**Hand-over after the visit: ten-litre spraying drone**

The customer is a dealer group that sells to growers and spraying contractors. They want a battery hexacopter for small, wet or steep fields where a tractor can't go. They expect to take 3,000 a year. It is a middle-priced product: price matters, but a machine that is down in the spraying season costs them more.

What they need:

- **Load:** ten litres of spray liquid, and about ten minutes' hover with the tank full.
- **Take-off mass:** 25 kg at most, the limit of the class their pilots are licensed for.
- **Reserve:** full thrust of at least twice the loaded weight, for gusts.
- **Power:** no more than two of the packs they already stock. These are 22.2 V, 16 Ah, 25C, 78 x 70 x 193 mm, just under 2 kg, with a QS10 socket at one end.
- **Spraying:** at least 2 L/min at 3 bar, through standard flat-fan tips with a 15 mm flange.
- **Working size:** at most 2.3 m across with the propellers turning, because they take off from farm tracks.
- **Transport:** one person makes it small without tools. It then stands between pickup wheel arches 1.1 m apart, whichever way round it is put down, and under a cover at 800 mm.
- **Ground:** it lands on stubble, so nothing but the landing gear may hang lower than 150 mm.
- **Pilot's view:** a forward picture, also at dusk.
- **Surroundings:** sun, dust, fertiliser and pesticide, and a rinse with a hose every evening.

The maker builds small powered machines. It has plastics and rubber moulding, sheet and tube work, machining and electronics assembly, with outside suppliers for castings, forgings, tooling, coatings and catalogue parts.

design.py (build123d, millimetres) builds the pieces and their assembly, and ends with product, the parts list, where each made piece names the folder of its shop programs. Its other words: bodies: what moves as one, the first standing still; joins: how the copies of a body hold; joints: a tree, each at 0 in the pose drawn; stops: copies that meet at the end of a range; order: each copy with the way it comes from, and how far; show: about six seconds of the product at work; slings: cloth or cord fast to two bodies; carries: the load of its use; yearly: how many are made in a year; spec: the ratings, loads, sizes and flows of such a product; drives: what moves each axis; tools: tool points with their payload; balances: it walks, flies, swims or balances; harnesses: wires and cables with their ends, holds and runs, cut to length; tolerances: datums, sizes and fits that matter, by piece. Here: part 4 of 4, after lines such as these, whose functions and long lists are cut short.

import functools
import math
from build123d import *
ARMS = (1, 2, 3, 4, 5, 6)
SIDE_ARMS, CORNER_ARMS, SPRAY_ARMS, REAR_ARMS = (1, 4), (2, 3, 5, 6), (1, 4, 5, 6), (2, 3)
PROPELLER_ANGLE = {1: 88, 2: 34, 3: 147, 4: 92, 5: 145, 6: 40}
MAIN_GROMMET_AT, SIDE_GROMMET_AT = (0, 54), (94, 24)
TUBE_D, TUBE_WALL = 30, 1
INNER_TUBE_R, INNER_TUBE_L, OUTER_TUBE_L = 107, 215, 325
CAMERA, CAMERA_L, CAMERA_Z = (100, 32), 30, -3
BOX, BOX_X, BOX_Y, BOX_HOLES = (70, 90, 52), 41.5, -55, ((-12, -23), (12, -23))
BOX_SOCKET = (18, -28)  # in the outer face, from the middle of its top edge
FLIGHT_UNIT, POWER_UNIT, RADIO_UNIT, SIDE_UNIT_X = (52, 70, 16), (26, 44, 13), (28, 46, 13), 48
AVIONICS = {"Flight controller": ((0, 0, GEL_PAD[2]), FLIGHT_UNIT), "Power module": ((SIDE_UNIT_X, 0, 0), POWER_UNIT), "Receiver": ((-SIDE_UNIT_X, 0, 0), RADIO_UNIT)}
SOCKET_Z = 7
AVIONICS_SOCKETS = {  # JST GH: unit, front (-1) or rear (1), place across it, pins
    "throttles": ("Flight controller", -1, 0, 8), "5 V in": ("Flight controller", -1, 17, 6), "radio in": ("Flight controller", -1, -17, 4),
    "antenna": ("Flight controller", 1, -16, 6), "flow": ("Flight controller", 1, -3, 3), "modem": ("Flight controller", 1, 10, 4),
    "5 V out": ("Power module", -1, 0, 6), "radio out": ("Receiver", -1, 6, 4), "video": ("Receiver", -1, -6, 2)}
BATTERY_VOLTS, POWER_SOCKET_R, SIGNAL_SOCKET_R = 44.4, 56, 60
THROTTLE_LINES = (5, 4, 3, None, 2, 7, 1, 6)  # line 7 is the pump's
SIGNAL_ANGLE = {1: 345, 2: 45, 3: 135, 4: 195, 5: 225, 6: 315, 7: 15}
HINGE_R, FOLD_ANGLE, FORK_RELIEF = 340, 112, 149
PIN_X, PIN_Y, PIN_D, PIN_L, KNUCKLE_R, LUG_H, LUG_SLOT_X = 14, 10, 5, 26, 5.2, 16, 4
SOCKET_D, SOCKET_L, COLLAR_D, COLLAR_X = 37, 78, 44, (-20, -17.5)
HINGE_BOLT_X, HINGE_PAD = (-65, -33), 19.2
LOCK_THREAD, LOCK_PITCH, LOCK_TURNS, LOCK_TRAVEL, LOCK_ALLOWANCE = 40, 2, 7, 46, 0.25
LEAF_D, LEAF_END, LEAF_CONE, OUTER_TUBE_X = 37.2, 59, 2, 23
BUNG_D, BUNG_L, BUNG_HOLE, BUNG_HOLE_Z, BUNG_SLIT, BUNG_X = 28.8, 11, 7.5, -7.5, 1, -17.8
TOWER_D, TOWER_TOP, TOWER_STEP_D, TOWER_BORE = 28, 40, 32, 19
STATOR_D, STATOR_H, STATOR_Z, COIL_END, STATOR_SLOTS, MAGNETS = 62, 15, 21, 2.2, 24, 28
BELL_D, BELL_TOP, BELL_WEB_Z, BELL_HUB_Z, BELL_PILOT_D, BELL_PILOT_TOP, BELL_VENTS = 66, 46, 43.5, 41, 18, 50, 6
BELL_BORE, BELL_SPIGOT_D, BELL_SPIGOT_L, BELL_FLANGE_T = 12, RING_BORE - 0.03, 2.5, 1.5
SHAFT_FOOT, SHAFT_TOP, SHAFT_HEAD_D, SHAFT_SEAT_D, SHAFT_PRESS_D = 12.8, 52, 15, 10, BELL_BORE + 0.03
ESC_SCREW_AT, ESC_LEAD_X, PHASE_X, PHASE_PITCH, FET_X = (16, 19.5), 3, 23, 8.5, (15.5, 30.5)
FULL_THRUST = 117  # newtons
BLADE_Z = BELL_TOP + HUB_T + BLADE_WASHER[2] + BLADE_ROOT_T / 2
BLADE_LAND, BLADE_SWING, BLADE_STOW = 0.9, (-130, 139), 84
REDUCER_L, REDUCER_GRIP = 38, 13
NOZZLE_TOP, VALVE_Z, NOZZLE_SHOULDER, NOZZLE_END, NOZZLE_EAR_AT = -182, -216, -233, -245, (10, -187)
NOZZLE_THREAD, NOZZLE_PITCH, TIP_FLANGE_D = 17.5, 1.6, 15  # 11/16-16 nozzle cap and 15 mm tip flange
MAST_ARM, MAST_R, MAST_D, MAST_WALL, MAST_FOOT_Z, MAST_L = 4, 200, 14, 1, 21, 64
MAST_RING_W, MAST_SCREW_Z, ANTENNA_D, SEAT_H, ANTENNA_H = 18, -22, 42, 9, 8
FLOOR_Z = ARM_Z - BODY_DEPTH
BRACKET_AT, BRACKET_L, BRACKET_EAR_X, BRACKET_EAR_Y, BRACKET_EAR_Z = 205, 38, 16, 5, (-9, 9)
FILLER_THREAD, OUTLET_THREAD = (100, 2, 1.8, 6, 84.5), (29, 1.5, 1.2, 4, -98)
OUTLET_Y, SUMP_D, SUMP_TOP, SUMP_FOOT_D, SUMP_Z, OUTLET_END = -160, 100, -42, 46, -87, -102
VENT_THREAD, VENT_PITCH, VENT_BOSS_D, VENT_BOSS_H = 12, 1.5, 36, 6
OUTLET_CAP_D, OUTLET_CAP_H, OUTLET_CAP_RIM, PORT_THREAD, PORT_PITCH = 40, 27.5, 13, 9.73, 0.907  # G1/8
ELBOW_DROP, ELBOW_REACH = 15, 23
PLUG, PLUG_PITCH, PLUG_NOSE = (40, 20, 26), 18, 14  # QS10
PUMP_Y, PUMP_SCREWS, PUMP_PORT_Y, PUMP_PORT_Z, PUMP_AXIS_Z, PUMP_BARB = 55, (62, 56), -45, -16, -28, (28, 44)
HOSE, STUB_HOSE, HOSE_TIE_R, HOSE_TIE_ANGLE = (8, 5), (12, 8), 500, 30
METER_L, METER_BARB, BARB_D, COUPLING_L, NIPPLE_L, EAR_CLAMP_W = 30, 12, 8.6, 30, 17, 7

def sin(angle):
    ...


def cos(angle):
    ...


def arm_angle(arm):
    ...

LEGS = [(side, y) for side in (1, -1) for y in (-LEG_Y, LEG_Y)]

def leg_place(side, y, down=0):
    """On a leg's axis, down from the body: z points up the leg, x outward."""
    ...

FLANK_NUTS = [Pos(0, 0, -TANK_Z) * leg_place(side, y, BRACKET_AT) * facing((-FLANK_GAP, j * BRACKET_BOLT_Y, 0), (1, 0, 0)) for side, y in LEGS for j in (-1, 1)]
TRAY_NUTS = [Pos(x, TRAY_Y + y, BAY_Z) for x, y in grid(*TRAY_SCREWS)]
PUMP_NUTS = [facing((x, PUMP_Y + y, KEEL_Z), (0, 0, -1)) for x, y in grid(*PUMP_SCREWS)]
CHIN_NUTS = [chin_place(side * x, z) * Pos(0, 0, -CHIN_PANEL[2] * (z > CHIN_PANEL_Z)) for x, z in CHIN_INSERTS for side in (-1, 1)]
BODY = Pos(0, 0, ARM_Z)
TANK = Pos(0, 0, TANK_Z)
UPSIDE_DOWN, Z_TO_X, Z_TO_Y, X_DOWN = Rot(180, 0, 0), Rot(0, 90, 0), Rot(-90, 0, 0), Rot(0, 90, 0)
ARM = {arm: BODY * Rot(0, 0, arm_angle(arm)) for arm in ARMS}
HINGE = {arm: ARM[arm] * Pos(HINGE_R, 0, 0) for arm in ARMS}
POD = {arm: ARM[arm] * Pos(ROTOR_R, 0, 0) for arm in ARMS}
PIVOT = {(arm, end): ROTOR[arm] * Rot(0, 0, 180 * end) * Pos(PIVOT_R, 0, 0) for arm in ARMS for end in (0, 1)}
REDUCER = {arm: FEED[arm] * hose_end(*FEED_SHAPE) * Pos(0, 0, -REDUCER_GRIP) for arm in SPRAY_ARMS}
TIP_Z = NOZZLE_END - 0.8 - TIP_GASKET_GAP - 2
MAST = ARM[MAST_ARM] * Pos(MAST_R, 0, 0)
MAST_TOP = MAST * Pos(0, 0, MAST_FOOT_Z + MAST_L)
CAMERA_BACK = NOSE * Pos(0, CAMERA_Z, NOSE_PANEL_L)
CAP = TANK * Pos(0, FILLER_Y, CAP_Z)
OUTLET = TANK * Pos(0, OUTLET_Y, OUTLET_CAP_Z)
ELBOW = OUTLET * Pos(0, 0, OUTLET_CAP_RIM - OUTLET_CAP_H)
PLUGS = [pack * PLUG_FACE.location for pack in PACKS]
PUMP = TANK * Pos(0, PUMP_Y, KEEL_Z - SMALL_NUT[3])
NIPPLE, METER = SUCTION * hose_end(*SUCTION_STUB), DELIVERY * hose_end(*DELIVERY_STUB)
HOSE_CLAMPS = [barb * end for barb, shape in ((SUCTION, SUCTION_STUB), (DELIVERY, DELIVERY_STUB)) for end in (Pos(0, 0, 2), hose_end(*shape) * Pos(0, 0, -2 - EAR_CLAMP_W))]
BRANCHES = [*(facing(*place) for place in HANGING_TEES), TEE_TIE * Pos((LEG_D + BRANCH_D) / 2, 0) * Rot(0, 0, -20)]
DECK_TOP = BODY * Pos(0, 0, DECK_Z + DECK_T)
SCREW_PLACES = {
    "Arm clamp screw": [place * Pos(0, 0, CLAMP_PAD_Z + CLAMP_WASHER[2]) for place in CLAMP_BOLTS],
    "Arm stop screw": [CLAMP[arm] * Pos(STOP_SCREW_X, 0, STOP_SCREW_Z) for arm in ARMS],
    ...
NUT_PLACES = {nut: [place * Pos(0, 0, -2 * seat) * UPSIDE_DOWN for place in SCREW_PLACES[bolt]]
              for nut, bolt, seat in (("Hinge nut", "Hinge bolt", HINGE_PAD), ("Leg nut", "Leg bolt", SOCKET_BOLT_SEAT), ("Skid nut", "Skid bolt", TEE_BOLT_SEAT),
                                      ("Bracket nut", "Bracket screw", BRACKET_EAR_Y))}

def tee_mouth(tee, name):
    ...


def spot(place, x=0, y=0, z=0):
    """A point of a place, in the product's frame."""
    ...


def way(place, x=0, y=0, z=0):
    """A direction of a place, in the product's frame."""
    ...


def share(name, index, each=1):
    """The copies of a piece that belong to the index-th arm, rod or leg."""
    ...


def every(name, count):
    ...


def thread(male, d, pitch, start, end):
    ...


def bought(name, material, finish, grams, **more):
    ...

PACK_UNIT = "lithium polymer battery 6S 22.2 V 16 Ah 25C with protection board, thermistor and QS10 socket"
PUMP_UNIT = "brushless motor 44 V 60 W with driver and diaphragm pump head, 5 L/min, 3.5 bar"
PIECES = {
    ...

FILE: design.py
    "Battery": bought(PACK_UNIT, "lithium polymer", "#0d4a94 plastic", 1850), "Battery jacket": bought(PACK_UNIT, "aluminium", "#8f8d86 paint", 70), "Battery bumper": bought(PACK_UNIT, "ABS", "black plastic", 10),
    "Battery plug": bought("anti-spark plug QS10, 180 A without end, 400 A peak", "PA6", "black plastic", 45),
    "Battery pad": bought("self-adhesive non-slip pad 150 x 18 x 5", "rubber", "black rubber", 12),
    "Battery strap": bought("webbing strap 20 mm with cam buckle", "fabric", "black fabric", 18, flexible=True),
    "Pump": bought(PUMP_UNIT, "PA6-GF30", "black plastic", 300), "Pump rotor": bought(PUMP_UNIT, "stainless steel 304", "steel", 70),
    "Suction hose": bought("silicone hose 12 x 8", "silicone", "#c9c6bc plastic", 7), "Delivery hose": bought("braided silicone hose 12 x 8, 10 bar", "silicone", "#c9c6bc plastic", 7),
    "Feed tube": bought("PU hose 6 x 4", "TPU", "#c9c6bc plastic", 3),
    "Main hose": bought("PU hose 8 x 5, 300 long, 10 bar", "TPU", "#dcdad2 plastic", 11, flexible=True), "Riser hose": bought("PU hose 8 x 5, 105 long, 10 bar", "TPU", "#dcdad2 plastic", 4, flexible=True),
    "Flow meter": bought("turbine flow meter 0.3-6 L/min, 5 V", "acetal (POM)", "#b9b9bd plastic", 35),
    "Meter coupling": bought("push-in straight connector 8 mm, 10 bar", "pbt", "black plastic", 7), "Hose connector": bought("push-in straight connector 8 to 6 mm, 10 bar", "pbt", "black plastic", 6),
    "Hose tee": bought("push-in tee 8 mm, 10 bar", "pbt", "black plastic", 11), "Tee tie": bought("cable tie 3.6 x 140, nylon, 180 N", "pa66", "natural white nylon", 0.7, flexible=True),
    "Outlet elbow": bought("push-in elbow G1/8 with captive seal, 8 mm tube, acetal, 10 bar", "acetal (POM)", "#b9b9bd plastic", 9, threads=[thread(True, PORT_THREAD, PORT_PITCH, (0, 0, 0), (0, 0, 6))]),
    "Suction nipple": bought("adapter from 8 mm hose barb to 8 mm push-in, acetal, vacuum to 10 bar", "acetal (POM)", "#b9b9bd plastic", 3),
    "Breather": bought("tank breather valve M12 x 1.5 with captive seal", "PP", "#16181d plastic", 4, threads=[thread(True, VENT_THREAD, VENT_PITCH, (0, 0, 0), (0, 0, -8))]),
    "Nozzle body": bought("nozzle body with diaphragm check valve 0.7 bar, 6 mm push-in inlet for 10 bar, 12 mm clamp, 11/16-16", "PA6-GF30", "#16181d plastic", 26,
                          threads=[thread(True, NOZZLE_THREAD, NOZZLE_PITCH, (0, 0, NOZZLE_SHOULDER), (0, 0, NOZZLE_END)), thread(False, 3, 0.5, (NOZZLE_EAR_AT[0], -0.6, NOZZLE_EAR_AT[1]), (NOZZLE_EAR_AT[0], -4.5, NOZZLE_EAR_AT[1]))]),
    "Tip strainer": bought("nozzle tip strainer, 100 mesh", "PP", "green plastic", 1), "Spray tip": bought("flat fan spray tip 110-015", "acetal (POM)", "#0b6e50 plastic", 1),
}
PIECES["Cap tether"]["flexible"] = PIECES["Tether band"]["flexible"] = True
for name in ("Blade screw", "Bracket screw", "Bracket nut", "Socket clamp screw"):
    PIECES[name]["finish"] = "blackened steel"

ROD_OF = {arm: rod for rod, arm in enumerate(SPRAY_ARMS, 1)}
BLANKING_PLUGS = {arm: share("Blanking plug", pod, 2) for pod, arm in enumerate(REAR_ARMS, 1)}
ROD_PIECES = ("Rod adapter", "Rod root", "Drop rod", "Feed tube", "Hose connector", "Nozzle body", "Nozzle screw", "Tip strainer", "Tip gasket", "Spray tip", "Nozzle cap")


def unlocked(arm, travel=LOCK_TRAVEL):
    """The sleeve screwed off the fork, and slid out along the arm."""
    return {f"lock {arm}.turn": 360 * LOCK_TURNS, f"lock {arm}.slide": travel}


def blades(arm):
    return share("Anticlockwise blade" if arm % 2 else "Clockwise blade", (arm + 1) // 2, 2)


def stowed(arm):
    """The propeller turned across its arm, with both blades swung back over the tube."""
    turn = (arm_angle(arm) + 90 - PROPELLER_ANGLE[arm] + 180) % 360 - 180
    return {f"rotor {arm}": turn, f"blade {arm}a": BLADE_STOW, f"blade {arm}b": -BLADE_STOW}


bodies = {"frame": ["Body-1"], "filler cap": ["Filler cap-1", "Filler gasket-1", "Breather-1"], "pump rotor": ["Pump rotor-1"]}
joints = [{"name": "filler", "type": "screw", "on": "frame", "moves": "filler cap", "at": spot(CAP), "axis": [0, 0, 1], "pitch": FILLER_THREAD[3], "range": [0, 1260], "comes_out": True},
          {"name": "pump", "type": "hinge", "on": "frame", "moves": "pump rotor", "at": spot(PUMP, z=PUMP_AXIS_Z), "axis": [0, 1, 0]}]
drives = [{"joint": "pump", "by": ["Pump-1", "Pump rotor-1"], "rated": 0.15, "peak": 0.35, "speed": 18000}]
stops = []
joins = [["Mast foot-1", f"Inner tube-{MAST_ARM}", "clamp"], ["Mast-1", "Mast foot-1", "glue"], ["Antenna seat-1", "Mast-1", "glue"], ["Canopy seal-1", "Body-1", "glue"],
         ["Tether band-1", "Tank-1", "clamp"], ["Filler gasket-1", "Filler cap-1", "press"], ["Filler strainer-1", "Tank-1", "rests"],
         # a push-in fitting holds its hose by a toothed collet
         ["Main hose-1", "Meter coupling-1", "press"], ["Main hose-1", "Hose tee-1", "press"], ["Riser hose-1", "Hose tee-1", "press"], ["Riser hose-1", "Hose tee-2", "press"], ["Meter coupling-1", "Flow meter-1", "press"],
         ["Suction hose-1", "Pump-1", "press"], ["Delivery hose-1", "Pump-1", "press"], ["Flow meter-1", "Delivery hose-1", "press"], ["Suction nipple-1", "Suction hose-1", "press"],
         *[[clamp, stub, "clamp"] for k, stub in enumerate(("Suction hose-1", "Delivery hose-1"), 1) for clamp in share("Hose clamp", k, 2)],
         ["Antenna-1", "Antenna seat-1", "glue"], *[[unit, "Avionics deck-1", "glue"] for unit in ("Power module-1", "Receiver-1")],  # on peelable foam tape
         *[[pad, face, "glue"] for pad in every("Gel pad", 4) for face in ("Avionics deck-1", "Flight controller-1")],
         *[[insert, "Body-1", "press"] for insert in every("Board insert", 4) + every("Clamp insert", 24)],  # all inserts are knurled and melted in
         *[[insert, "Tank-1", "press"] for insert in every("Flank insert", 8) + every("Tank insert", 14)],
         *[[grommet, "Body-1", "snap"] for grommet in ("Main grommet-1", *every("Grommet", 2))],
         *[[bumper, f"Battery-{pack}", "glue"] for pack in (1, 2) for bumper in share("Battery bumper", pack, 2)],
         *[[f"Battery plug-{pack}", f"Battery-{pack}", "press"] for pack in (1, 2)],  # held by its two sprung contacts, and pulled by hand
         *[["Tee tie-1", held, "tie"] for held in ("Leg-1", "Hose tee-3")],
         *[[pad, "Battery tray-1", "glue"] for pad in every("Battery pad", 2)],
         *[[strap, held, "tie"] for strap in every("Battery strap", 2) for held in ("Battery tray-1", *every("Battery jacket", 2))],  # buckled
         *[[f"Arm boot-{boot}", f"Inner tube-{arm}", "press"] for boot, arm in enumerate(CORNER_ARMS, 1)],
         *[[f"{fitting}-{leg}", f"Leg-{leg}", how] for leg in (1, 2, 3, 4) for fitting, how in (("Skid tee", "clamp"), ("Leg socket", "clamp"), ("Tank bracket", "clamp"), ("Bracket pin", "press"))],
         *[[f"Skid cushion-{end}", f"Skid-{(end + 1) // 2}", "press"] for end in (1, 2, 3, 4)]]
for rod in ROD_OF.values():
    joins += [[f"{a}-{rod}", f"{b}-{rod}", how] for a, b, how in (("Drop rod", "Rod root", "press"), ("Nozzle body", "Drop rod", "clamp"), ("Feed tube", "Nozzle body", "press"), ("Hose connector", "Feed tube", "press"))]
for arm in ARMS:
    bodies[f"arm {arm}"] = [copy for name, each in (("Hinge leaf", 1), ("Outer tube", 1), ("Stop rivet", 1), ("Lead bung", 1), ("Pod base", 1), ("Pod cover", 1), ("Lamp lens", 1), ("Speed controller", 1), ("Motor stator", 1), ("Thermal pad", 2),
                                                    ("Leaf rivet", 4), ("Pod gasket", 1), ("Phase grommet", 1), ("Bearing outer ring", 2), ("Pod screw", 4), ("Controller screw", 2)) for copy in share(name, arm, each)]
    if arm in ROD_OF:
        bodies[f"arm {arm}"] += [f"{name}-{ROD_OF[arm]}" for name in ROD_PIECES] + share("Adapter screw", ROD_OF[arm], 2)
    else:
        bodies[f"arm {arm}"] += BLANKING_PLUGS[arm]
        joins += [[plug, f"Pod cover-{arm}", "snap"] for plug in BLANKING_PLUGS[arm]]
    bodies[f"sleeve {arm}"] = [f"Lock sleeve-{arm}"]
    bodies[f"rotor {arm}"] = [copy for name, each in (("Motor shaft", 1), ("Motor bell", 1), ("Magnet ring", 1), ("Shaft circlip", 1), ("Propeller hub", 1), ("Tie plate", 1), ("Bearing inner ring", 2), ("Bearing spacer", 1),
                                                      ("Blade washer", 2), ("Blade shim", 2), ("Blade spring washer", 2), ("Blade screw", 2), ("Hub screw", 4)) for copy in share(name, arm, each)]
    ahead = arm % 6 + 1  # the arm toward which this one folds: it must be well on its way first
    joints += [{"name": f"fold {arm}", "type": "hinge", "on": "frame", "moves": f"arm {arm}", "at": spot(HINGE[arm], PIN_X, PIN_Y), "axis": [0, 0, 1], "range": [0, FOLD_ANGLE], "holds_by": [f"Hinge pin-{arm}", f"Hinge leaf-{arm}"],
                "after": {**stowed(arm), **stowed(ahead), **unlocked(arm), **unlocked(ahead), f"fold {ahead}": 70}},
               # the sleeve rides on the arm; the fork's thread ties its first 14 mm of slide to its turn, which this joint leaves free
               {"name": f"lock {arm}", "type": "turn-slide", "on": f"arm {arm}", "moves": f"sleeve {arm}", "at": spot(HINGE[arm], LEAF_END), "axis": way(ARM[arm], 1), "range": [0, LOCK_TRAVEL]},
               {"name": f"rotor {arm}", "type": "hinge", "on": f"arm {arm}", "moves": f"rotor {arm}", "at": spot(POD[arm], z=TOWER_TOP), "axis": [0, 0, 1]}]
    for end, blade in enumerate(blades(arm)):
        name = f"blade {arm}{'ab'[end]}"
        bodies[name] = [blade]
        joints.append({"name": name, "type": "hinge", "on": f"rotor {arm}", "moves": name, "at": spot(PIVOT[arm, end], z=BLADE_Z), "axis": [0, 0, 1],
                       "range": list(BLADE_SWING) if arm % 2 else [-BLADE_SWING[1], -BLADE_SWING[0]], "holds_by": [share("Blade shim", arm, 2)[end], blade]})  # the wave washer presses them together
    stops += [{"joint": f"fold {arm}", "at": at, "between": [f"Hinge leaf-{arm}", f"Hinge fork-{arm}"]} for at in (0, FOLD_ANGLE)]
    drives.append({"joint": f"rotor {arm}", "by": [f"Motor stator-{arm}", f"Magnet ring-{arm}"], "rated": 1.3, "peak": 3, "speed": 37200})
    joins += [[f"{a}-{arm}", f"{b}-{arm}", how] for a, b, how in (
        ("Cover insert", "Arm clamp", "press"), ("Hinge pin", "Hinge fork", "press"), ("Outer tube", "Hinge leaf", "glue"), ("Lead bung", "Outer tube", "press"),
        ("Stop rivet", "Outer tube", "crimp"),
        ("Pod cover", "Outer tube", "clamp"), ("Lamp lens", "Pod cover", "glue"), ("Pod gasket", "Pod cover", "glue"), ("Phase grommet", "Pod base", "press"),
        ("Motor stator", "Pod base", "glue"), ("Magnet ring", "Motor bell", "glue"), ("Motor shaft", "Motor bell", "press"))]
    joins += [[pad, f"Pod base-{arm}", "glue"] for pad in share("Thermal pad", arm, 2)]
    joins += [[rivet, f"Outer tube-{arm}", "crimp"] for rivet in share("Leaf rivet", arm, 4)]
    joins += [[ring, f"{seat}-{arm}", "press"] for name, seat in (("Bearing outer ring", "Pod base"), ("Bearing inner ring", "Motor shaft")) for ring in share(name, arm, 2)]

# ---------------------------------------------------------------- order of assembly

UP, DOWN, FRONT, REAR = [0, 0, 1], [0, 0, -1], [0, -1, 0], [0, 1, 0]


def put(names, direction=None, travel=40):
    step = {"put": [names] if isinstance(names, str) else list(names)}
    return {**step, "from": direction, "travel": travel} if direction else step


def group(name, steps, direction, travel):
    return [{"group": name, "steps": steps}, put("@" + name, direction, travel)]


def screw_on(name, steps, place, size, direction):
    """A cap that is built aside, and turned onto its neck."""
    build, fit = group(name, steps, direction, 6 * size[3])
    return [build, {**fit, "lead": size[3], "at": spot(place)}]


def drive_in(name, index=None, each=1, places=None, travel=50):
    """Steps that put fasteners in along their axes: all of them, or those of the index-th arm, rod or leg."""
    places = places or {**SCREW_PLACES, **NUT_PLACES}[name]
    steps = {}
    for k in range(len(places)) if index is None else range((index - 1) * each, index * each):
        steps.setdefault(tuple(way(places[k], z=1)), []).append(f"{name}-{k + 1}")
    return [put(names, list(direction), travel) for direction, names in steps.items()]


def gear_steps(skid, side):
    along = way(leg_place(side, 0), z=1)
    (front_tee, rear_tee), (front_end, rear_end) = share("Skid tee", skid, 2), share("Skid cushion", skid, 2)
    return group(f"gear {skid}", [put(f"Skid-{skid}"), put(front_tee, FRONT, 210), put(rear_tee, REAR, 210), *drive_in("Skid bolt", skid, 2), *drive_in("Skid nut", skid, 2), put(front_end, FRONT, 70), put(rear_end, REAR, 70),
                                  put(share("Leg", skid, 2), along), *drive_in("Tee screw", skid, 4), put(share("Tank bracket", skid, 2), along, 230),
                                  put(share("Bracket pin", skid, 2), FRONT), *drive_in("Bracket screw", skid, 4), *drive_in("Bracket nut", skid, 4, travel=15)], [-v for v in along], 40)


def tank_steps():
    pump = [put(["Pump-1", "Pump rotor-1"])]
    for k, name in enumerate(("Suction hose", "Delivery hose")):
        (near, far), (barb, end) = share("Hose clamp", k + 1, 2), HOSE_CLAMPS[2 * k:2 * k + 2]
        pump += group(name.lower(), [put(f"{name}-1"), put(near, way(barb, z=-1), 12), put(far, way(end, z=1), 12)], way(barb, z=1), 20)
    pump += [put("Suction nipple-1", way(NIPPLE, z=1), 20), put("Flow meter-1", way(METER, z=1), 20), put("Meter coupling-1", way(METER, z=1), 20)]
    tray = [put("Battery tray-1"), put(every("Battery pad", 2), UP), put("Battery strap-1", FRONT, 60), put("Battery strap-2", REAR, 60)]  # the straps stay on it, and open at their buckles
    return group("tank", [put("Tank-1"), *drive_in("Flank insert", places=FLANK_NUTS), *drive_in("Tank insert", places=TRAY_NUTS + PUMP_NUTS + CHIN_NUTS),
                          *screw_on("outlet", [put("Outlet cap-1"), put("Outlet gasket-1", UP, 20), put("Outlet elbow-1", DOWN, 15)], OUTLET, OUTLET_THREAD, DOWN), *group("pump", pump, DOWN, 60), *drive_in("Pump screw"),
                          *group("tray", tray, UP, 40), *drive_in("Tray screw"), put("Filler strainer-1", UP, 55), {"put": ["Tether band-1"], "in_place": "opened"},
                          *screw_on("filler cap", [put("Filler cap-1"), put("Filler gasket-1", DOWN)], CAP, FILLER_THREAD, UP), put("Cap tether-1", FRONT, 90), *drive_in("Tether screw"), put("Breather-1", UP, 20)], DOWN, 150)


def arm_steps(arm):
    out = way(ARM[arm], 1)
    boot = [put(f"Arm boot-{CORNER_ARMS.index(arm) + 1}", out, 180)] if arm in CORNER_ARMS else []
    mast = [*group("mast", [put("Mast foot-1"), put("Mast-1", UP), put("Antenna seat-1", UP), put("Antenna-1", UP)], out, 140), *drive_in("Mast screw", travel=20)] if arm == MAST_ARM else []
    rotor = [put(f"Motor bell-{arm}"), put(f"Motor shaft-{arm}", UP, 45), put(f"Magnet ring-{arm}", DOWN)]
    lower, upper = zip(share("Bearing outer ring", arm, 2), share("Bearing inner ring", arm, 2))
    motor = [put(f"Pod base-{arm}"), put(lower, DOWN, 25), put(f"Bearing spacer-{arm}", UP, 25), put(upper, UP, 25), put(f"Phase grommet-{arm}", UP, 30), put(f"Motor stator-{arm}", UP),
             *group(f"rotor {arm}", rotor, UP, 40), put(f"Shaft circlip-{arm}", DOWN, 25),
             put(share("Thermal pad", arm, 2), DOWN, 25), put(f"Speed controller-{arm}", DOWN, 25), *drive_in("Controller screw", arm, 2)]
    cover = [put(f"Pod cover-{arm}"), put(f"Lamp lens-{arm}", DOWN, 20), put(f"Pod gasket-{arm}", UP, 20)]
    rivets = share("Leaf rivet", arm, 4)
    outer = [put(f"Hinge leaf-{arm}"), put(f"Outer tube-{arm}", out, 45), put(rivets[:2], UP, 15), put(rivets[2:], DOWN, 15)]
    if arm in ROD_OF:
        rod = ROD_OF[arm]
        cover += [*group(f"rod root {rod}", [put(f"Rod adapter-{rod}"), put(f"Rod root-{rod}", UP, 60)], DOWN, 20), *drive_in("Adapter screw", rod, 2)]
    else:
        cover.append(put(BLANKING_PLUGS[arm], DOWN, 15))
    return [put(f"Inner tube-{arm}", out, 60), *group(f"clamp {arm}", [put(f"Arm clamp-{arm}"), put(f"Cover insert-{arm}", UP, 15)], UP, 45), *drive_in("Arm stop screw", arm),
            put(share("Clamp washer", arm, 4), UP), *drive_in("Arm clamp screw", arm, 4), *boot, *mast,
            put(f"Hinge fork-{arm}", out, 70), *drive_in("Hinge bolt", arm, 2), *drive_in("Hinge nut", arm, 2, travel=15),
            *group(f"outer arm {arm}", outer, out, 40), put(f"Hinge pin-{arm}", UP, 50), put(f"Lock sleeve-{arm}", out, 370),
            put(f"Stop rivet-{arm}", way(ARM[arm], 0, -1), 15),
            # the pod is built and tested with its lead on; the plugs are drawn through the open arm, and then the bung is closed round the lead
            {"group": f"motor {arm}", "steps": motor}, put(f"Lead bung-{arm}", out, 25), put(f"@motor {arm}", UP, 30), *group(f"pod cover {arm}", cover, DOWN, 30), *drive_in("Pod screw", arm, 4)]


def rod_steps(arm):
    rod = ROD_OF[arm]
    cap = [put(f"Nozzle cap-{rod}"), put(f"Spray tip-{rod}", UP), put(f"Tip gasket-{rod}", UP), put(f"Tip strainer-{rod}", UP)]
    return [put(f"Drop rod-{rod}", DOWN), {"put": [f"Feed tube-{rod}"], "in_place": "threaded"}, put(f"Nozzle body-{rod}", DOWN), *drive_in("Nozzle screw", rod, travel=20),
            *group(f"nozzle cap {rod}", cap, DOWN, 30), put(f"Hose connector-{rod}", way(REDUCER[arm], z=1), 18)]


def propeller_steps(arm):
    return [put(f"Propeller hub-{arm}", UP, 20), *drive_in("Hub screw", arm, 4), put(share("Blade washer", arm, 2), UP, 20), put(blades(arm), UP, 25), put(share("Blade shim", arm, 2), UP, 20),
            put(share("Blade spring washer", arm, 2), UP, 20), put(f"Tie plate-{arm}", UP, 20), *drive_in("Blade screw", arm, 2)]


order = [put("Body-1"), put(every("Board insert", 4), UP, 90), put(every("Clamp insert", 24), DOWN, 50), put(["Main grommet-1", *every("Grommet", 2)], DOWN, 15),
         put("Nose panel-1", FRONT), put(["Camera-1", "Camera lens-1", *every("Camera lamp", 2)], FRONT), {"put": every("Camera screw", 2), "path": [[0, 30, 0], [0, 0, 60]]},
         put(every("Leg socket", 4), DOWN), *drive_in("Socket screw"), *gear_steps(1, 1), *gear_steps(2, -1), *drive_in("Leg bolt"), *drive_in("Leg nut", travel=15), *drive_in("Socket clamp screw", travel=20),
         put(["Converter-1", "Modem-1"], DOWN), *drive_in("Box screw", travel=100), *tank_steps(), *drive_in("Tank bolt"),
         put("Power board-1", UP, 90), put(every("Standoff", 4), UP, 90),
         *[step for arm in ARMS for step in arm_steps(arm)], *[step for arm in SPRAY_ARMS for step in rod_steps(arm)],
         {"put": ["Main hose-1"], "in_place": "threaded"}, put("Hose tee-1", way(BRANCHES[0], z=1), 16), put("Riser hose-1", way(BRANCHES[0], z=1), 16), put("Hose tee-2", UP, 16),
         put("Hose tee-3", [1, 0, 0]), {"put": ["Tee tie-1"], "in_place": "tied"},
         put("Avionics deck-1", UP), *drive_in("Deck screw"), put(every("Gel pad", 4), UP), put(["Flight controller-1", "Power module-1", "Receiver-1"], UP),
         put("Canopy seal-1", UP), put("Canopy-1", UP, 60), put(every("Side cowl", 2), UP, 70), *drive_in("Cover screw"),
         *[step for arm in ARMS for step in propeller_steps(arm)],
         *[put([f"Battery-{pack}", f"Battery jacket-{pack}", *share("Battery bumper", pack, 2)], REAR, 280) for pack in (1, 2)],
         put(every("Battery plug", 2), REAR, 15)]


# ---------------------------------------------------------------- wiring and hoses
# 44.4 V from two 6S packs in series: "Battery" lead to the power board. A loaded hover takes 73 A, an empty one 37 A, and full thrust on all six rotors 310 A for seconds.
# The packs give 400 A, the plugs bear 180 A without end and 400 A peak, and the AWG6 lead 91 A without end; it warms by 3 degrees a second at the peak.
# As on all such craft, no fuse can stop a rotor: each speed controller holds its own current to 55 A by its shunt, and the packs' protection opens only on a dead short.
# The pilot disarms by radio; pulling a battery plug cuts every drive.
#   rotors 1 to 6: 12 A each in a hover, 52 A at full thrust; "Arm" leads to the speed controllers, "Phase" tails to the stators. They have no brakes or encoders.
#   pump with its own driver: 1.4 A, fuse 5 A; "Pump" lead.
#   converter: fuse 3 A; "Converter" lead.   power module: fuse 2 A; "Module feed" lead.
# 12 V, 5 A from the converter: camera and lamps, 0.5 A; "Camera supply". The camera's signal goes to the receiver by "Video".
# 5 V, 3 A from the power module: flight controller ("Controller supply"), and through it "Receiver", "Antenna", "Modem" and "Flow meter".
# Seven throttle pulses from the flight controller: "Throttles" to the power board, and on in the "Arm" and "Pump" leads.

LEFT, RIGHT = [-1, 0, 0], [1, 0, 0]
HOVER_AMPS, ROTOR_AMPS, PHASE_AMPS = 73, 12, 20


def on_board(ref, **more):
    return {"board": "Power board-1", "ref": ref, **more}


def on_unit(name):
    unit, end, x, pins = AVIONICS_SOCKETS[name]
    middle, size = AVIONICS[unit]
    return {"on": f"{unit}-1", "by": f"JST GH {pins}", "at": spot(DECK_TOP * Pos(middle), x, end * size[1] / 2, SOCKET_Z), "out": [0, end, 0], "row": RIGHT}


def lead(copy, at, out, by="lead", **more):
    return {"on": copy, "by": by, "at": at, "out": out, **more}


def port(copy, place, z=0):
    return lead(copy, spot(place, z=z), way(place, z=1), "fitting")


def tee_port(tee, name):
    return port(f"Hose tee-{tee}", tee_mouth(tee, name))


def by_leg(leg, down, outward, rearward):
    side, y = LEGS[leg - 1]
    return spot(leg_place(side, y, down), outward, side * rearward)


def leg_tie(leg, down, outward, rearward):
    return {"tie": f"Leg-{leg}", "at": by_leg(leg, down, outward, rearward), "along": way(leg_place(*LEGS[leg - 1]), z=1)}


def through_floor(side, x, y):
    """Down through a side grommet."""
    return [[side * SIDE_GROMMET_AT[0] + x, SIDE_GROMMET_AT[1] + y, FLOOR_Z + z] for z in (10, -6)]


def harness(name, after, ends, runs, holds=None, **conductors):
    return {"name": name, "after": after, "ends": ends, "holds": holds or {}, "runs": runs, **conductors}


def cable(name, after, first, second, run, kind, d, cores=(), holds=None):
    """One cable or hose from end to end; its cores go from pin to like pin."""
    line = {"kind": kind, "d": d, "from": "a", "to": "b"}
    if cores:
        line["cores"] = [[net, str(pin), str(pin), colour, amps] for pin, (net, colour, amps) in enumerate(cores, 1)]
    return harness(name, after, {"a": first, "b": second}, [["a", *run, "b"]], holds, cables=[line])


def jumper(name, first, second, run, wires):
    return harness(name, "Receiver-1", {"a": first, "b": second}, [["a", *run, "b"]], wires=[[net, f"a.{pin}", f"b.{pin}", f"AWG26 {colour} silicone", amps] for pin, (net, colour, amps) in enumerate(wires, 1)])


def hose(name, first, second, run, holds=None):
    return cable(name, "Tee tie-1", first, second, run, f"PU hose {HOSE[0]}x{HOSE[1]} white", HOSE[0], holds=holds)


def signals(*nets):
    return [(net, colour, 0.01) for net, colour in zip(nets, ("white", "yellow", "green", "blue", "orange", "violet", "grey"))]


def five_volts(amps, *nets):
    return [("+5V", "red", amps), *signals(*nets), ("GND", "black", amps)]


def phases(arm):
    """The winding's three tails drop through the grommet and the board, and are soldered from below."""
    controller = f"Speed controller-{arm}"
    ends = {"motor": lead(f"Motor stator-{arm}", spot(POD[arm], PHASE_X, 0, STATOR_Z - COIL_END), DOWN, row=way(POD[arm], 0, 1), pitch=PHASE_PITCH), "bridge": {"board": controller, "ref": "J2", "out": UP}}
    wires = [[f"PHASE_{phase}", f"motor.{pin}", f"bridge.{pin}", f"AWG14 {colour} PTFE", PHASE_AMPS] for pin, (phase, colour) in enumerate(zip("ABC", ("blue", "yellow", "orange")), 1)]
    return harness(f"Phases {arm}", controller, ends, [{"via": ["motor", 9.2, "bridge"], "dressed": True}], wires=wires)


def arm_tie(arm, copy, radius, d):
    """Under the arm, toward the hinge pin's side."""
    off = (d + HOSE[0]) / 2 + 0.2
    return {"tie": f"{copy}-{arm}", "at": spot(ARM[arm], radius, off * sin(HOSE_TIE_ANGLE), -off * cos(HOSE_TIE_ANGLE)), "along": way(ARM[arm], 1)}


SERIAL = ("TX>RX", "RX>TX")  # the flight controller's serial ports follow the Dronecode connector standard: 2 TX, 3 RX, and for the antenna 4 SCL, 5 SDA
harnesses = []

for arm in ARMS:
    controller, turn = f"Speed controller-{arm}", (SIGNAL_ANGLE[arm] - arm_angle(arm) + 180) % 360 - 180
    harnesses += [
        phases(arm),
        harness(f"Arm {arm}", controller,
                {"power": on_board(f"J1{arm}", after=f"@motor {arm}", keyed="each lead reaches only the socket before its arm"), "signal": on_board(f"J2{arm}", after=f"@motor {arm}", keyed="it is tied to its power plug"),
                 "pod": {"board": controller, "ref": "J1", "out": way(POD[arm], -1, 0, -1)}},
                [["power", 40, "fork"], ["signal", 60, spot(ARM[arm], SIGNAL_SOCKET_R + 2, turn, 0), "fork"],
                 {"via": ["fork", 627, spot(ARM[arm], INNER_TUBE_R + 10), spot(HINGE[arm], -50, 0, -7), spot(HINGE[arm], PIN_X, -5), "bung"], "cover": "braid"}, ["bung", 27, "pod"]],
                {"fork": {"at": spot(ARM[arm], 80, 0, 18), "along": way(ARM[arm], 1)}, "bung": {"by": f"Lead bung-{arm}", "after": f"@motor {arm}", "at": spot(POD[arm], BUNG_X, 0, BUNG_HOLE_Z), "along": way(ARM[arm], 1)}},
                wires=[["VBAT", "power.2", "pod.1", "AWG14 red silicone", ROTOR_AMPS], ["GND", "power.1", "pod.2", "AWG14 black silicone", ROTOR_AMPS],
                       [f"PWM{arm}>PWM", "signal.1", "pod.3", "AWG26 white silicone", 0.01], ["GND", "signal.2", "pod.4", "AWG26 black silicone", 0.01]])]

harnesses += [
    harness("Battery", "Power board-1",
            {"board": on_board("J1", out=DOWN), **{f"pack {k}": lead(f"Battery plug-{k}", spot(plug, z=PLUG[2]), REAR, "solder", row=RIGHT, pitch=PLUG_PITCH) for k, plug in enumerate(PLUGS, 1)}},
            [["board", 200, [*MAIN_GROMMET_AT, FLOOR_Z - 8], [40, 72, FLOOR_Z - 34], [95, 80, FLOOR_Z - 34], "leg"], {"via": ["leg", 168, [150, 95, 435], [135, 142, 402], "fork"], "cover": "braid"},
             ["fork", 102, "pack 2"], ["fork", 188, [-10, 168, 422], "pack 1"]],
            {"leg": leg_tie(2, 85, 0, 15), "fork": {"at": [98, 166, 398], "along": LEFT}},
            wires=[["VBAT", "board.1", "pack 2.2", "AWG6 red silicone", HOVER_AMPS], ["GND", "board.2", "pack 1.1", "AWG6 black silicone", HOVER_AMPS]]),
    harness("Series link", "Battery plug-2", {f"pack {k}": lead(f"Battery plug-{k}", spot(plug, side * PLUG_PITCH / 2, 0, PLUG[2]), REAR, "solder") for k, side, plug in zip((1, 2), (1, -1), PLUGS)},
            [["pack 1", 120, [0, 150, 455], "pack 2"]], wires=[["MIDDLE", "pack 1.1", "pack 2.1", "AWG6 black silicone", HOVER_AMPS]]),
    harness("Pump", "Standoff-1", {"power": on_board("J31"), "signal": on_board("J27", keyed="it is tied to its power plug"), "pump": lead("Pump-1", spot(PUMP, 23, 45, PUMP_AXIS_Z), RIGHT)},
            [["power", 55, "fork"], ["signal", 34, "fork"],
             ["fork", 132, *through_floor(1, 0, 2.5), "high"],
             {"via": ["high", 96, "low", 95, by_leg(2, BRACKET_AT, 0, -20), "foot", 265, [180, 45, 275], [135, 80, 290], [80, 100, 255], "pump"], "cover": "braid"}],
            {"fork": {"at": spot(BODY, 80, 22, -4), "along": [1, 0, -0.4]}, "high": leg_tie(2, 65, 0, -12), "low": leg_tie(2, 160, 0, -12), "foot": leg_tie(2, 250, 0, -12)},
            wires=[["PUMP_V", "power.2", "pump.1", "AWG20 red silicone", 1.4], ["GND", "power.1", "pump.2", "AWG20 black silicone", 1.4],
                   ["PWM7", "signal.1", "pump.3", "AWG26 white silicone", 0.01], ["GND", "signal.2", "pump.4", "AWG26 black silicone", 0.01]]),
    harness("Converter", "Standoff-1", {"a": on_board("J33", keyed="red sleeve"), "b": lead("Converter-1", [-BOX_X - BOX[0] / 2, -22, FLOOR_Z - 18], LEFT)},
            [["a", 175, spot(BODY, -65, 20, 4), *through_floor(-1, 2.5, -3), [-96, 0, FLOOR_Z - 20], "b"]],
            wires=[["GND", "a.1", "b.1", "AWG20 black silicone", 0.3], ["CONVERTER_V", "a.2", "b.2", "AWG20 red silicone", 0.3]]),
    harness("Module feed", "Receiver-1", {"a": on_board("J32", after="Standoff-1", keyed="white sleeve"), "b": lead("Power module-1", spot(DECK_TOP, SIDE_UNIT_X - 5, POWER_UNIT[1] / 2, SOCKET_Z), REAR)},
            [["a", 110, spot(BODY, 18, 42, 18), spot(BODY, 30, 56, 36), "b"]], wires=[["GND", "a.1", "b.1", "AWG20 black silicone", 0.3], ["AVIONICS_V", "a.2", "b.2", "AWG20 red silicone", 0.3]]),
    jumper("Throttles", on_unit("throttles"), on_board("J2"), [85, spot(BODY, 0, -SIGNAL_SOCKET_R, 25)], [(f"PWM{line}", "white", 0.01) if line else ("GND", "black", 0.01) for line in THROTTLE_LINES]),
    jumper("Controller supply", on_unit("5 V out"), on_unit("5 V in"), [65, spot(DECK_TOP, 34, -54, SOCKET_Z)], [("+5V", "red", 0.75), *five_volts(0.75, "AMPS", "VOLTS"), ("GND", "black", 0.75)]),
    jumper("Receiver", on_unit("radio out"), on_unit("radio in"), [55, spot(DECK_TOP, -30, -52, SOCKET_Z)], five_volts(0.4, "SBUS", "TELEMETRY")),
    cable("Video", "Receiver-1", lead("Camera-1", spot(CAMERA_BACK, 2.5), REAR), on_unit("video"), [180, spot(BODY, 2.5, -140, CAMERA_Z), spot(BODY, -25, -95, 38)], "2x0.14 screened cable", 3,
          [("VIDEO", "yellow", 0.01), ("GND", "black", 0.01)]),
    cable("Camera supply", "Standoff-1", lead("Camera-1", spot(CAMERA_BACK, -2.5), REAR), lead("Converter-1", [-BOX_X - BOX[0] / 2, BOX_Y + BOX_SOCKET[0], FLOOR_Z + BOX_SOCKET[1]], LEFT, "JST GH 2", row=REAR, keyed="it lies outside the body"),
          [345, spot(BODY, -2.5, -140, CAMERA_Z), spot(BODY, -10, -104, -2), spot(BODY, -45, -76, -24), spot(BODY, -82, -35, -28), spot(BODY, -95, 5, -22), *through_floor(-1, -3, -3), [-102, -10, FLOOR_Z - 28]], "2x0.14 cable", 3,
          [("+12V", "red", 0.5), ("GND", "black", 0.5)]),
    cable("Modem", "Receiver-1", on_unit("modem"), lead("Modem-1", [BOX_X + BOX[0] / 2, BOX_Y + BOX_SOCKET[0], FLOOR_Z + BOX_SOCKET[1]], RIGHT),
          [272, spot(BODY, 35, 68, 46), spot(BODY, 80, 45, 25), *through_floor(1, 0, -3.5), [100, -10, FLOOR_Z - 28]], "4x0.08 twisted pair cable", 3.2, five_volts(0.4, *SERIAL)),
    cable("Flow meter", "Receiver-1", on_unit("flow"), lead("Flow meter-1", spot(METER, 17, 0, METER_L / 2), way(METER, 1)),
          [280, spot(BODY, -30, 72, 46), spot(BODY, -80, 52, 20), *through_floor(-1, 2.5, 3), "high", 91, "low", 130, by_leg(4, BRACKET_AT, 8, -18), "foot", 245, [-205, 35, 215], [-165, 15, 162]], "3x0.08 cable", 2.6,
          five_volts(0.02, "PULSES"), {"high": leg_tie(4, 75, 6, -8.6), "low": leg_tie(4, 165, 6, -8.6), "foot": leg_tie(4, 290, 0, -10.5)}),
    cable("Antenna", "Receiver-1", on_unit("antenna"), lead("Antenna-1", spot(MAST_TOP, 0, -ANTENNA_D / 2, SEAT_H + 3), REAR),
          [345, spot(BODY, -40, 60, 46), spot(BODY, -85, 40, 20), *through_floor(-1, -3, 3), [-125, 24, FLOOR_Z - 20], spot(MAST, -10, -22, -10), "mast", 80, spot(MAST_TOP, 0, -36, -6)], "6x0.08 twisted pair cable", 3.4,
          five_volts(0.1, *SERIAL, "SCL", "SDA"), {"mast": {"tie": "Mast-1", "at": spot(MAST, 0, -9, MAST_FOOT_Z + 16), "along": UP}}),
    hose("Suction", port("Outlet elbow-1", ELBOW * Pos(0, 0, -ELBOW_DROP) * Z_TO_X, ELBOW_REACH), port("Suction nipple-1", NIPPLE, NIPPLE_L), [275, [92, -140, 203], [144, -60, 205]]),
    hose("Cross hose", tee_port(1, "branch"), tee_port(3, "foot"),
         [148, [-160, 40, 425], "left", 312, [-65, 44, 549], [0, 34, 552], [65, 44, 549], "right", 185, [150, 25, 435], [165, -20, 426]], {"left": leg_tie(4, 78, -11, -7.2), "right": leg_tie(2, 78, -12, -5.4)}),
]
for arm, source, feed in ((1, tee_port(3, "branch"), [195]), (4, tee_port(2, "top"), [142]), (5, tee_port(2, "foot"), [228]), (6, tee_port(3, "top"), [242, [146, -85, 548]])):
    ties = {"fork": arm_tie(arm, "Hinge fork", HINGE_R + sum(HINGE_BOLT_X) / 2, SOCKET_D), "tube": arm_tie(arm, "Outer tube", HOSE_TIE_R, TUBE_D)}
    run = [*feed, "fork", 221, spot(HINGE[arm], 30, 14, -36), spot(HINGE[arm], 95, 14, -36), "tube", 145]
    harnesses.append(hose(f"Nozzle hose {arm}", source, port(f"Hose connector-{ROD_OF[arm]}", REDUCER[arm], REDUCER_L), run, ties))

# ---------------------------------------------------------------- product

STOWED = {joint: value for arm in ARMS for joint, value in stowed(arm).items()}
UNSCREWED = {joint: value for arm in ARMS for joint, value in unlocked(arm, LOCK_TURNS * LOCK_PITCH).items()}

product = {
    "name": "Ten-litre spraying hexacopter",
    "yearly": 3000,
    "pieces": PIECES,
    "bodies": bodies,
    "joins": joins,
    "tolerances": {  # the shaft's press fit in the bell
        "Motor bell": {"features": [{"at": [0, 0, BELL_TOP], "d": BELL_BORE, "size": "H6"}]},
        "Motor shaft": {"features": [{"at": [0, 0, BELL_TOP], "d": SHAFT_PRESS_D, "size": "h6"}]}},
    "joints": joints,
    "stops": stops,
    "drives": drives,
    "slings": [["Cap tether-1", "frame", "filler cap"]],
    "tools": [{"on": "Tank-1", "at": spot(TANK, y=-30), "payload_kg": 10}],
    "balances": True,
    "carries": [{"on": ["Tank-1"], "newtons": 100}],
    "order": order,
    "harnesses": harnesses,
    "show": [
        {"move": {"pump": 2880, **{f"rotor {arm}": 1440 if arm % 2 else -1440 for arm in ARMS}}, "seconds": 3, "steady": True},
        {"move": {**STOWED, **{f"rotor {arm}": STOWED[f"rotor {arm}"] + (1440 if arm % 2 else -1440) for arm in ARMS}, **UNSCREWED}, "seconds": 1},
        {"move": {f"lock {arm}.slide": LOCK_TRAVEL for arm in ARMS}, "seconds": 0.3},
        {"move": {f"fold {arm}": FOLD_ANGLE for arm in ARMS}, "seconds": 1.3},
        {"move": {f"fold {arm}": 0 for arm in ARMS}, "seconds": 1},
        {"move": UNSCREWED, "seconds": 0.3},
        {"move": {joint: 0 for arm in ARMS for joint in (*unlocked(arm), f"blade {arm}a", f"blade {arm}b")}, "seconds": 0.8}],
    "spec": {
        "grams": 15620,
        "volts": BATTERY_VOLTS, "watts": 3200, "run_hours": 0.17,
        "loads": [{"on": f"Pod base-{arm}", "newtons": FULL_THRUST, "way": UP, "at": spot(POD[arm], z=TOWER_TOP)} for arm in (1, 2)],
        "flows": [{"of": "water", "bar": 0.02, "in": spot(TANK, y=OUTLET_Y), "out": spot(ELBOW, ELBOW_REACH - 2, 0, -ELBOW_DROP), "bore": 4},
                  {"of": "water", "bar": 3.5, "in": spot(REDUCER[1], z=REDUCER_L - 2), "out": spot(POD[1], z=TIP_Z - 5), "bore": 1}]},
}
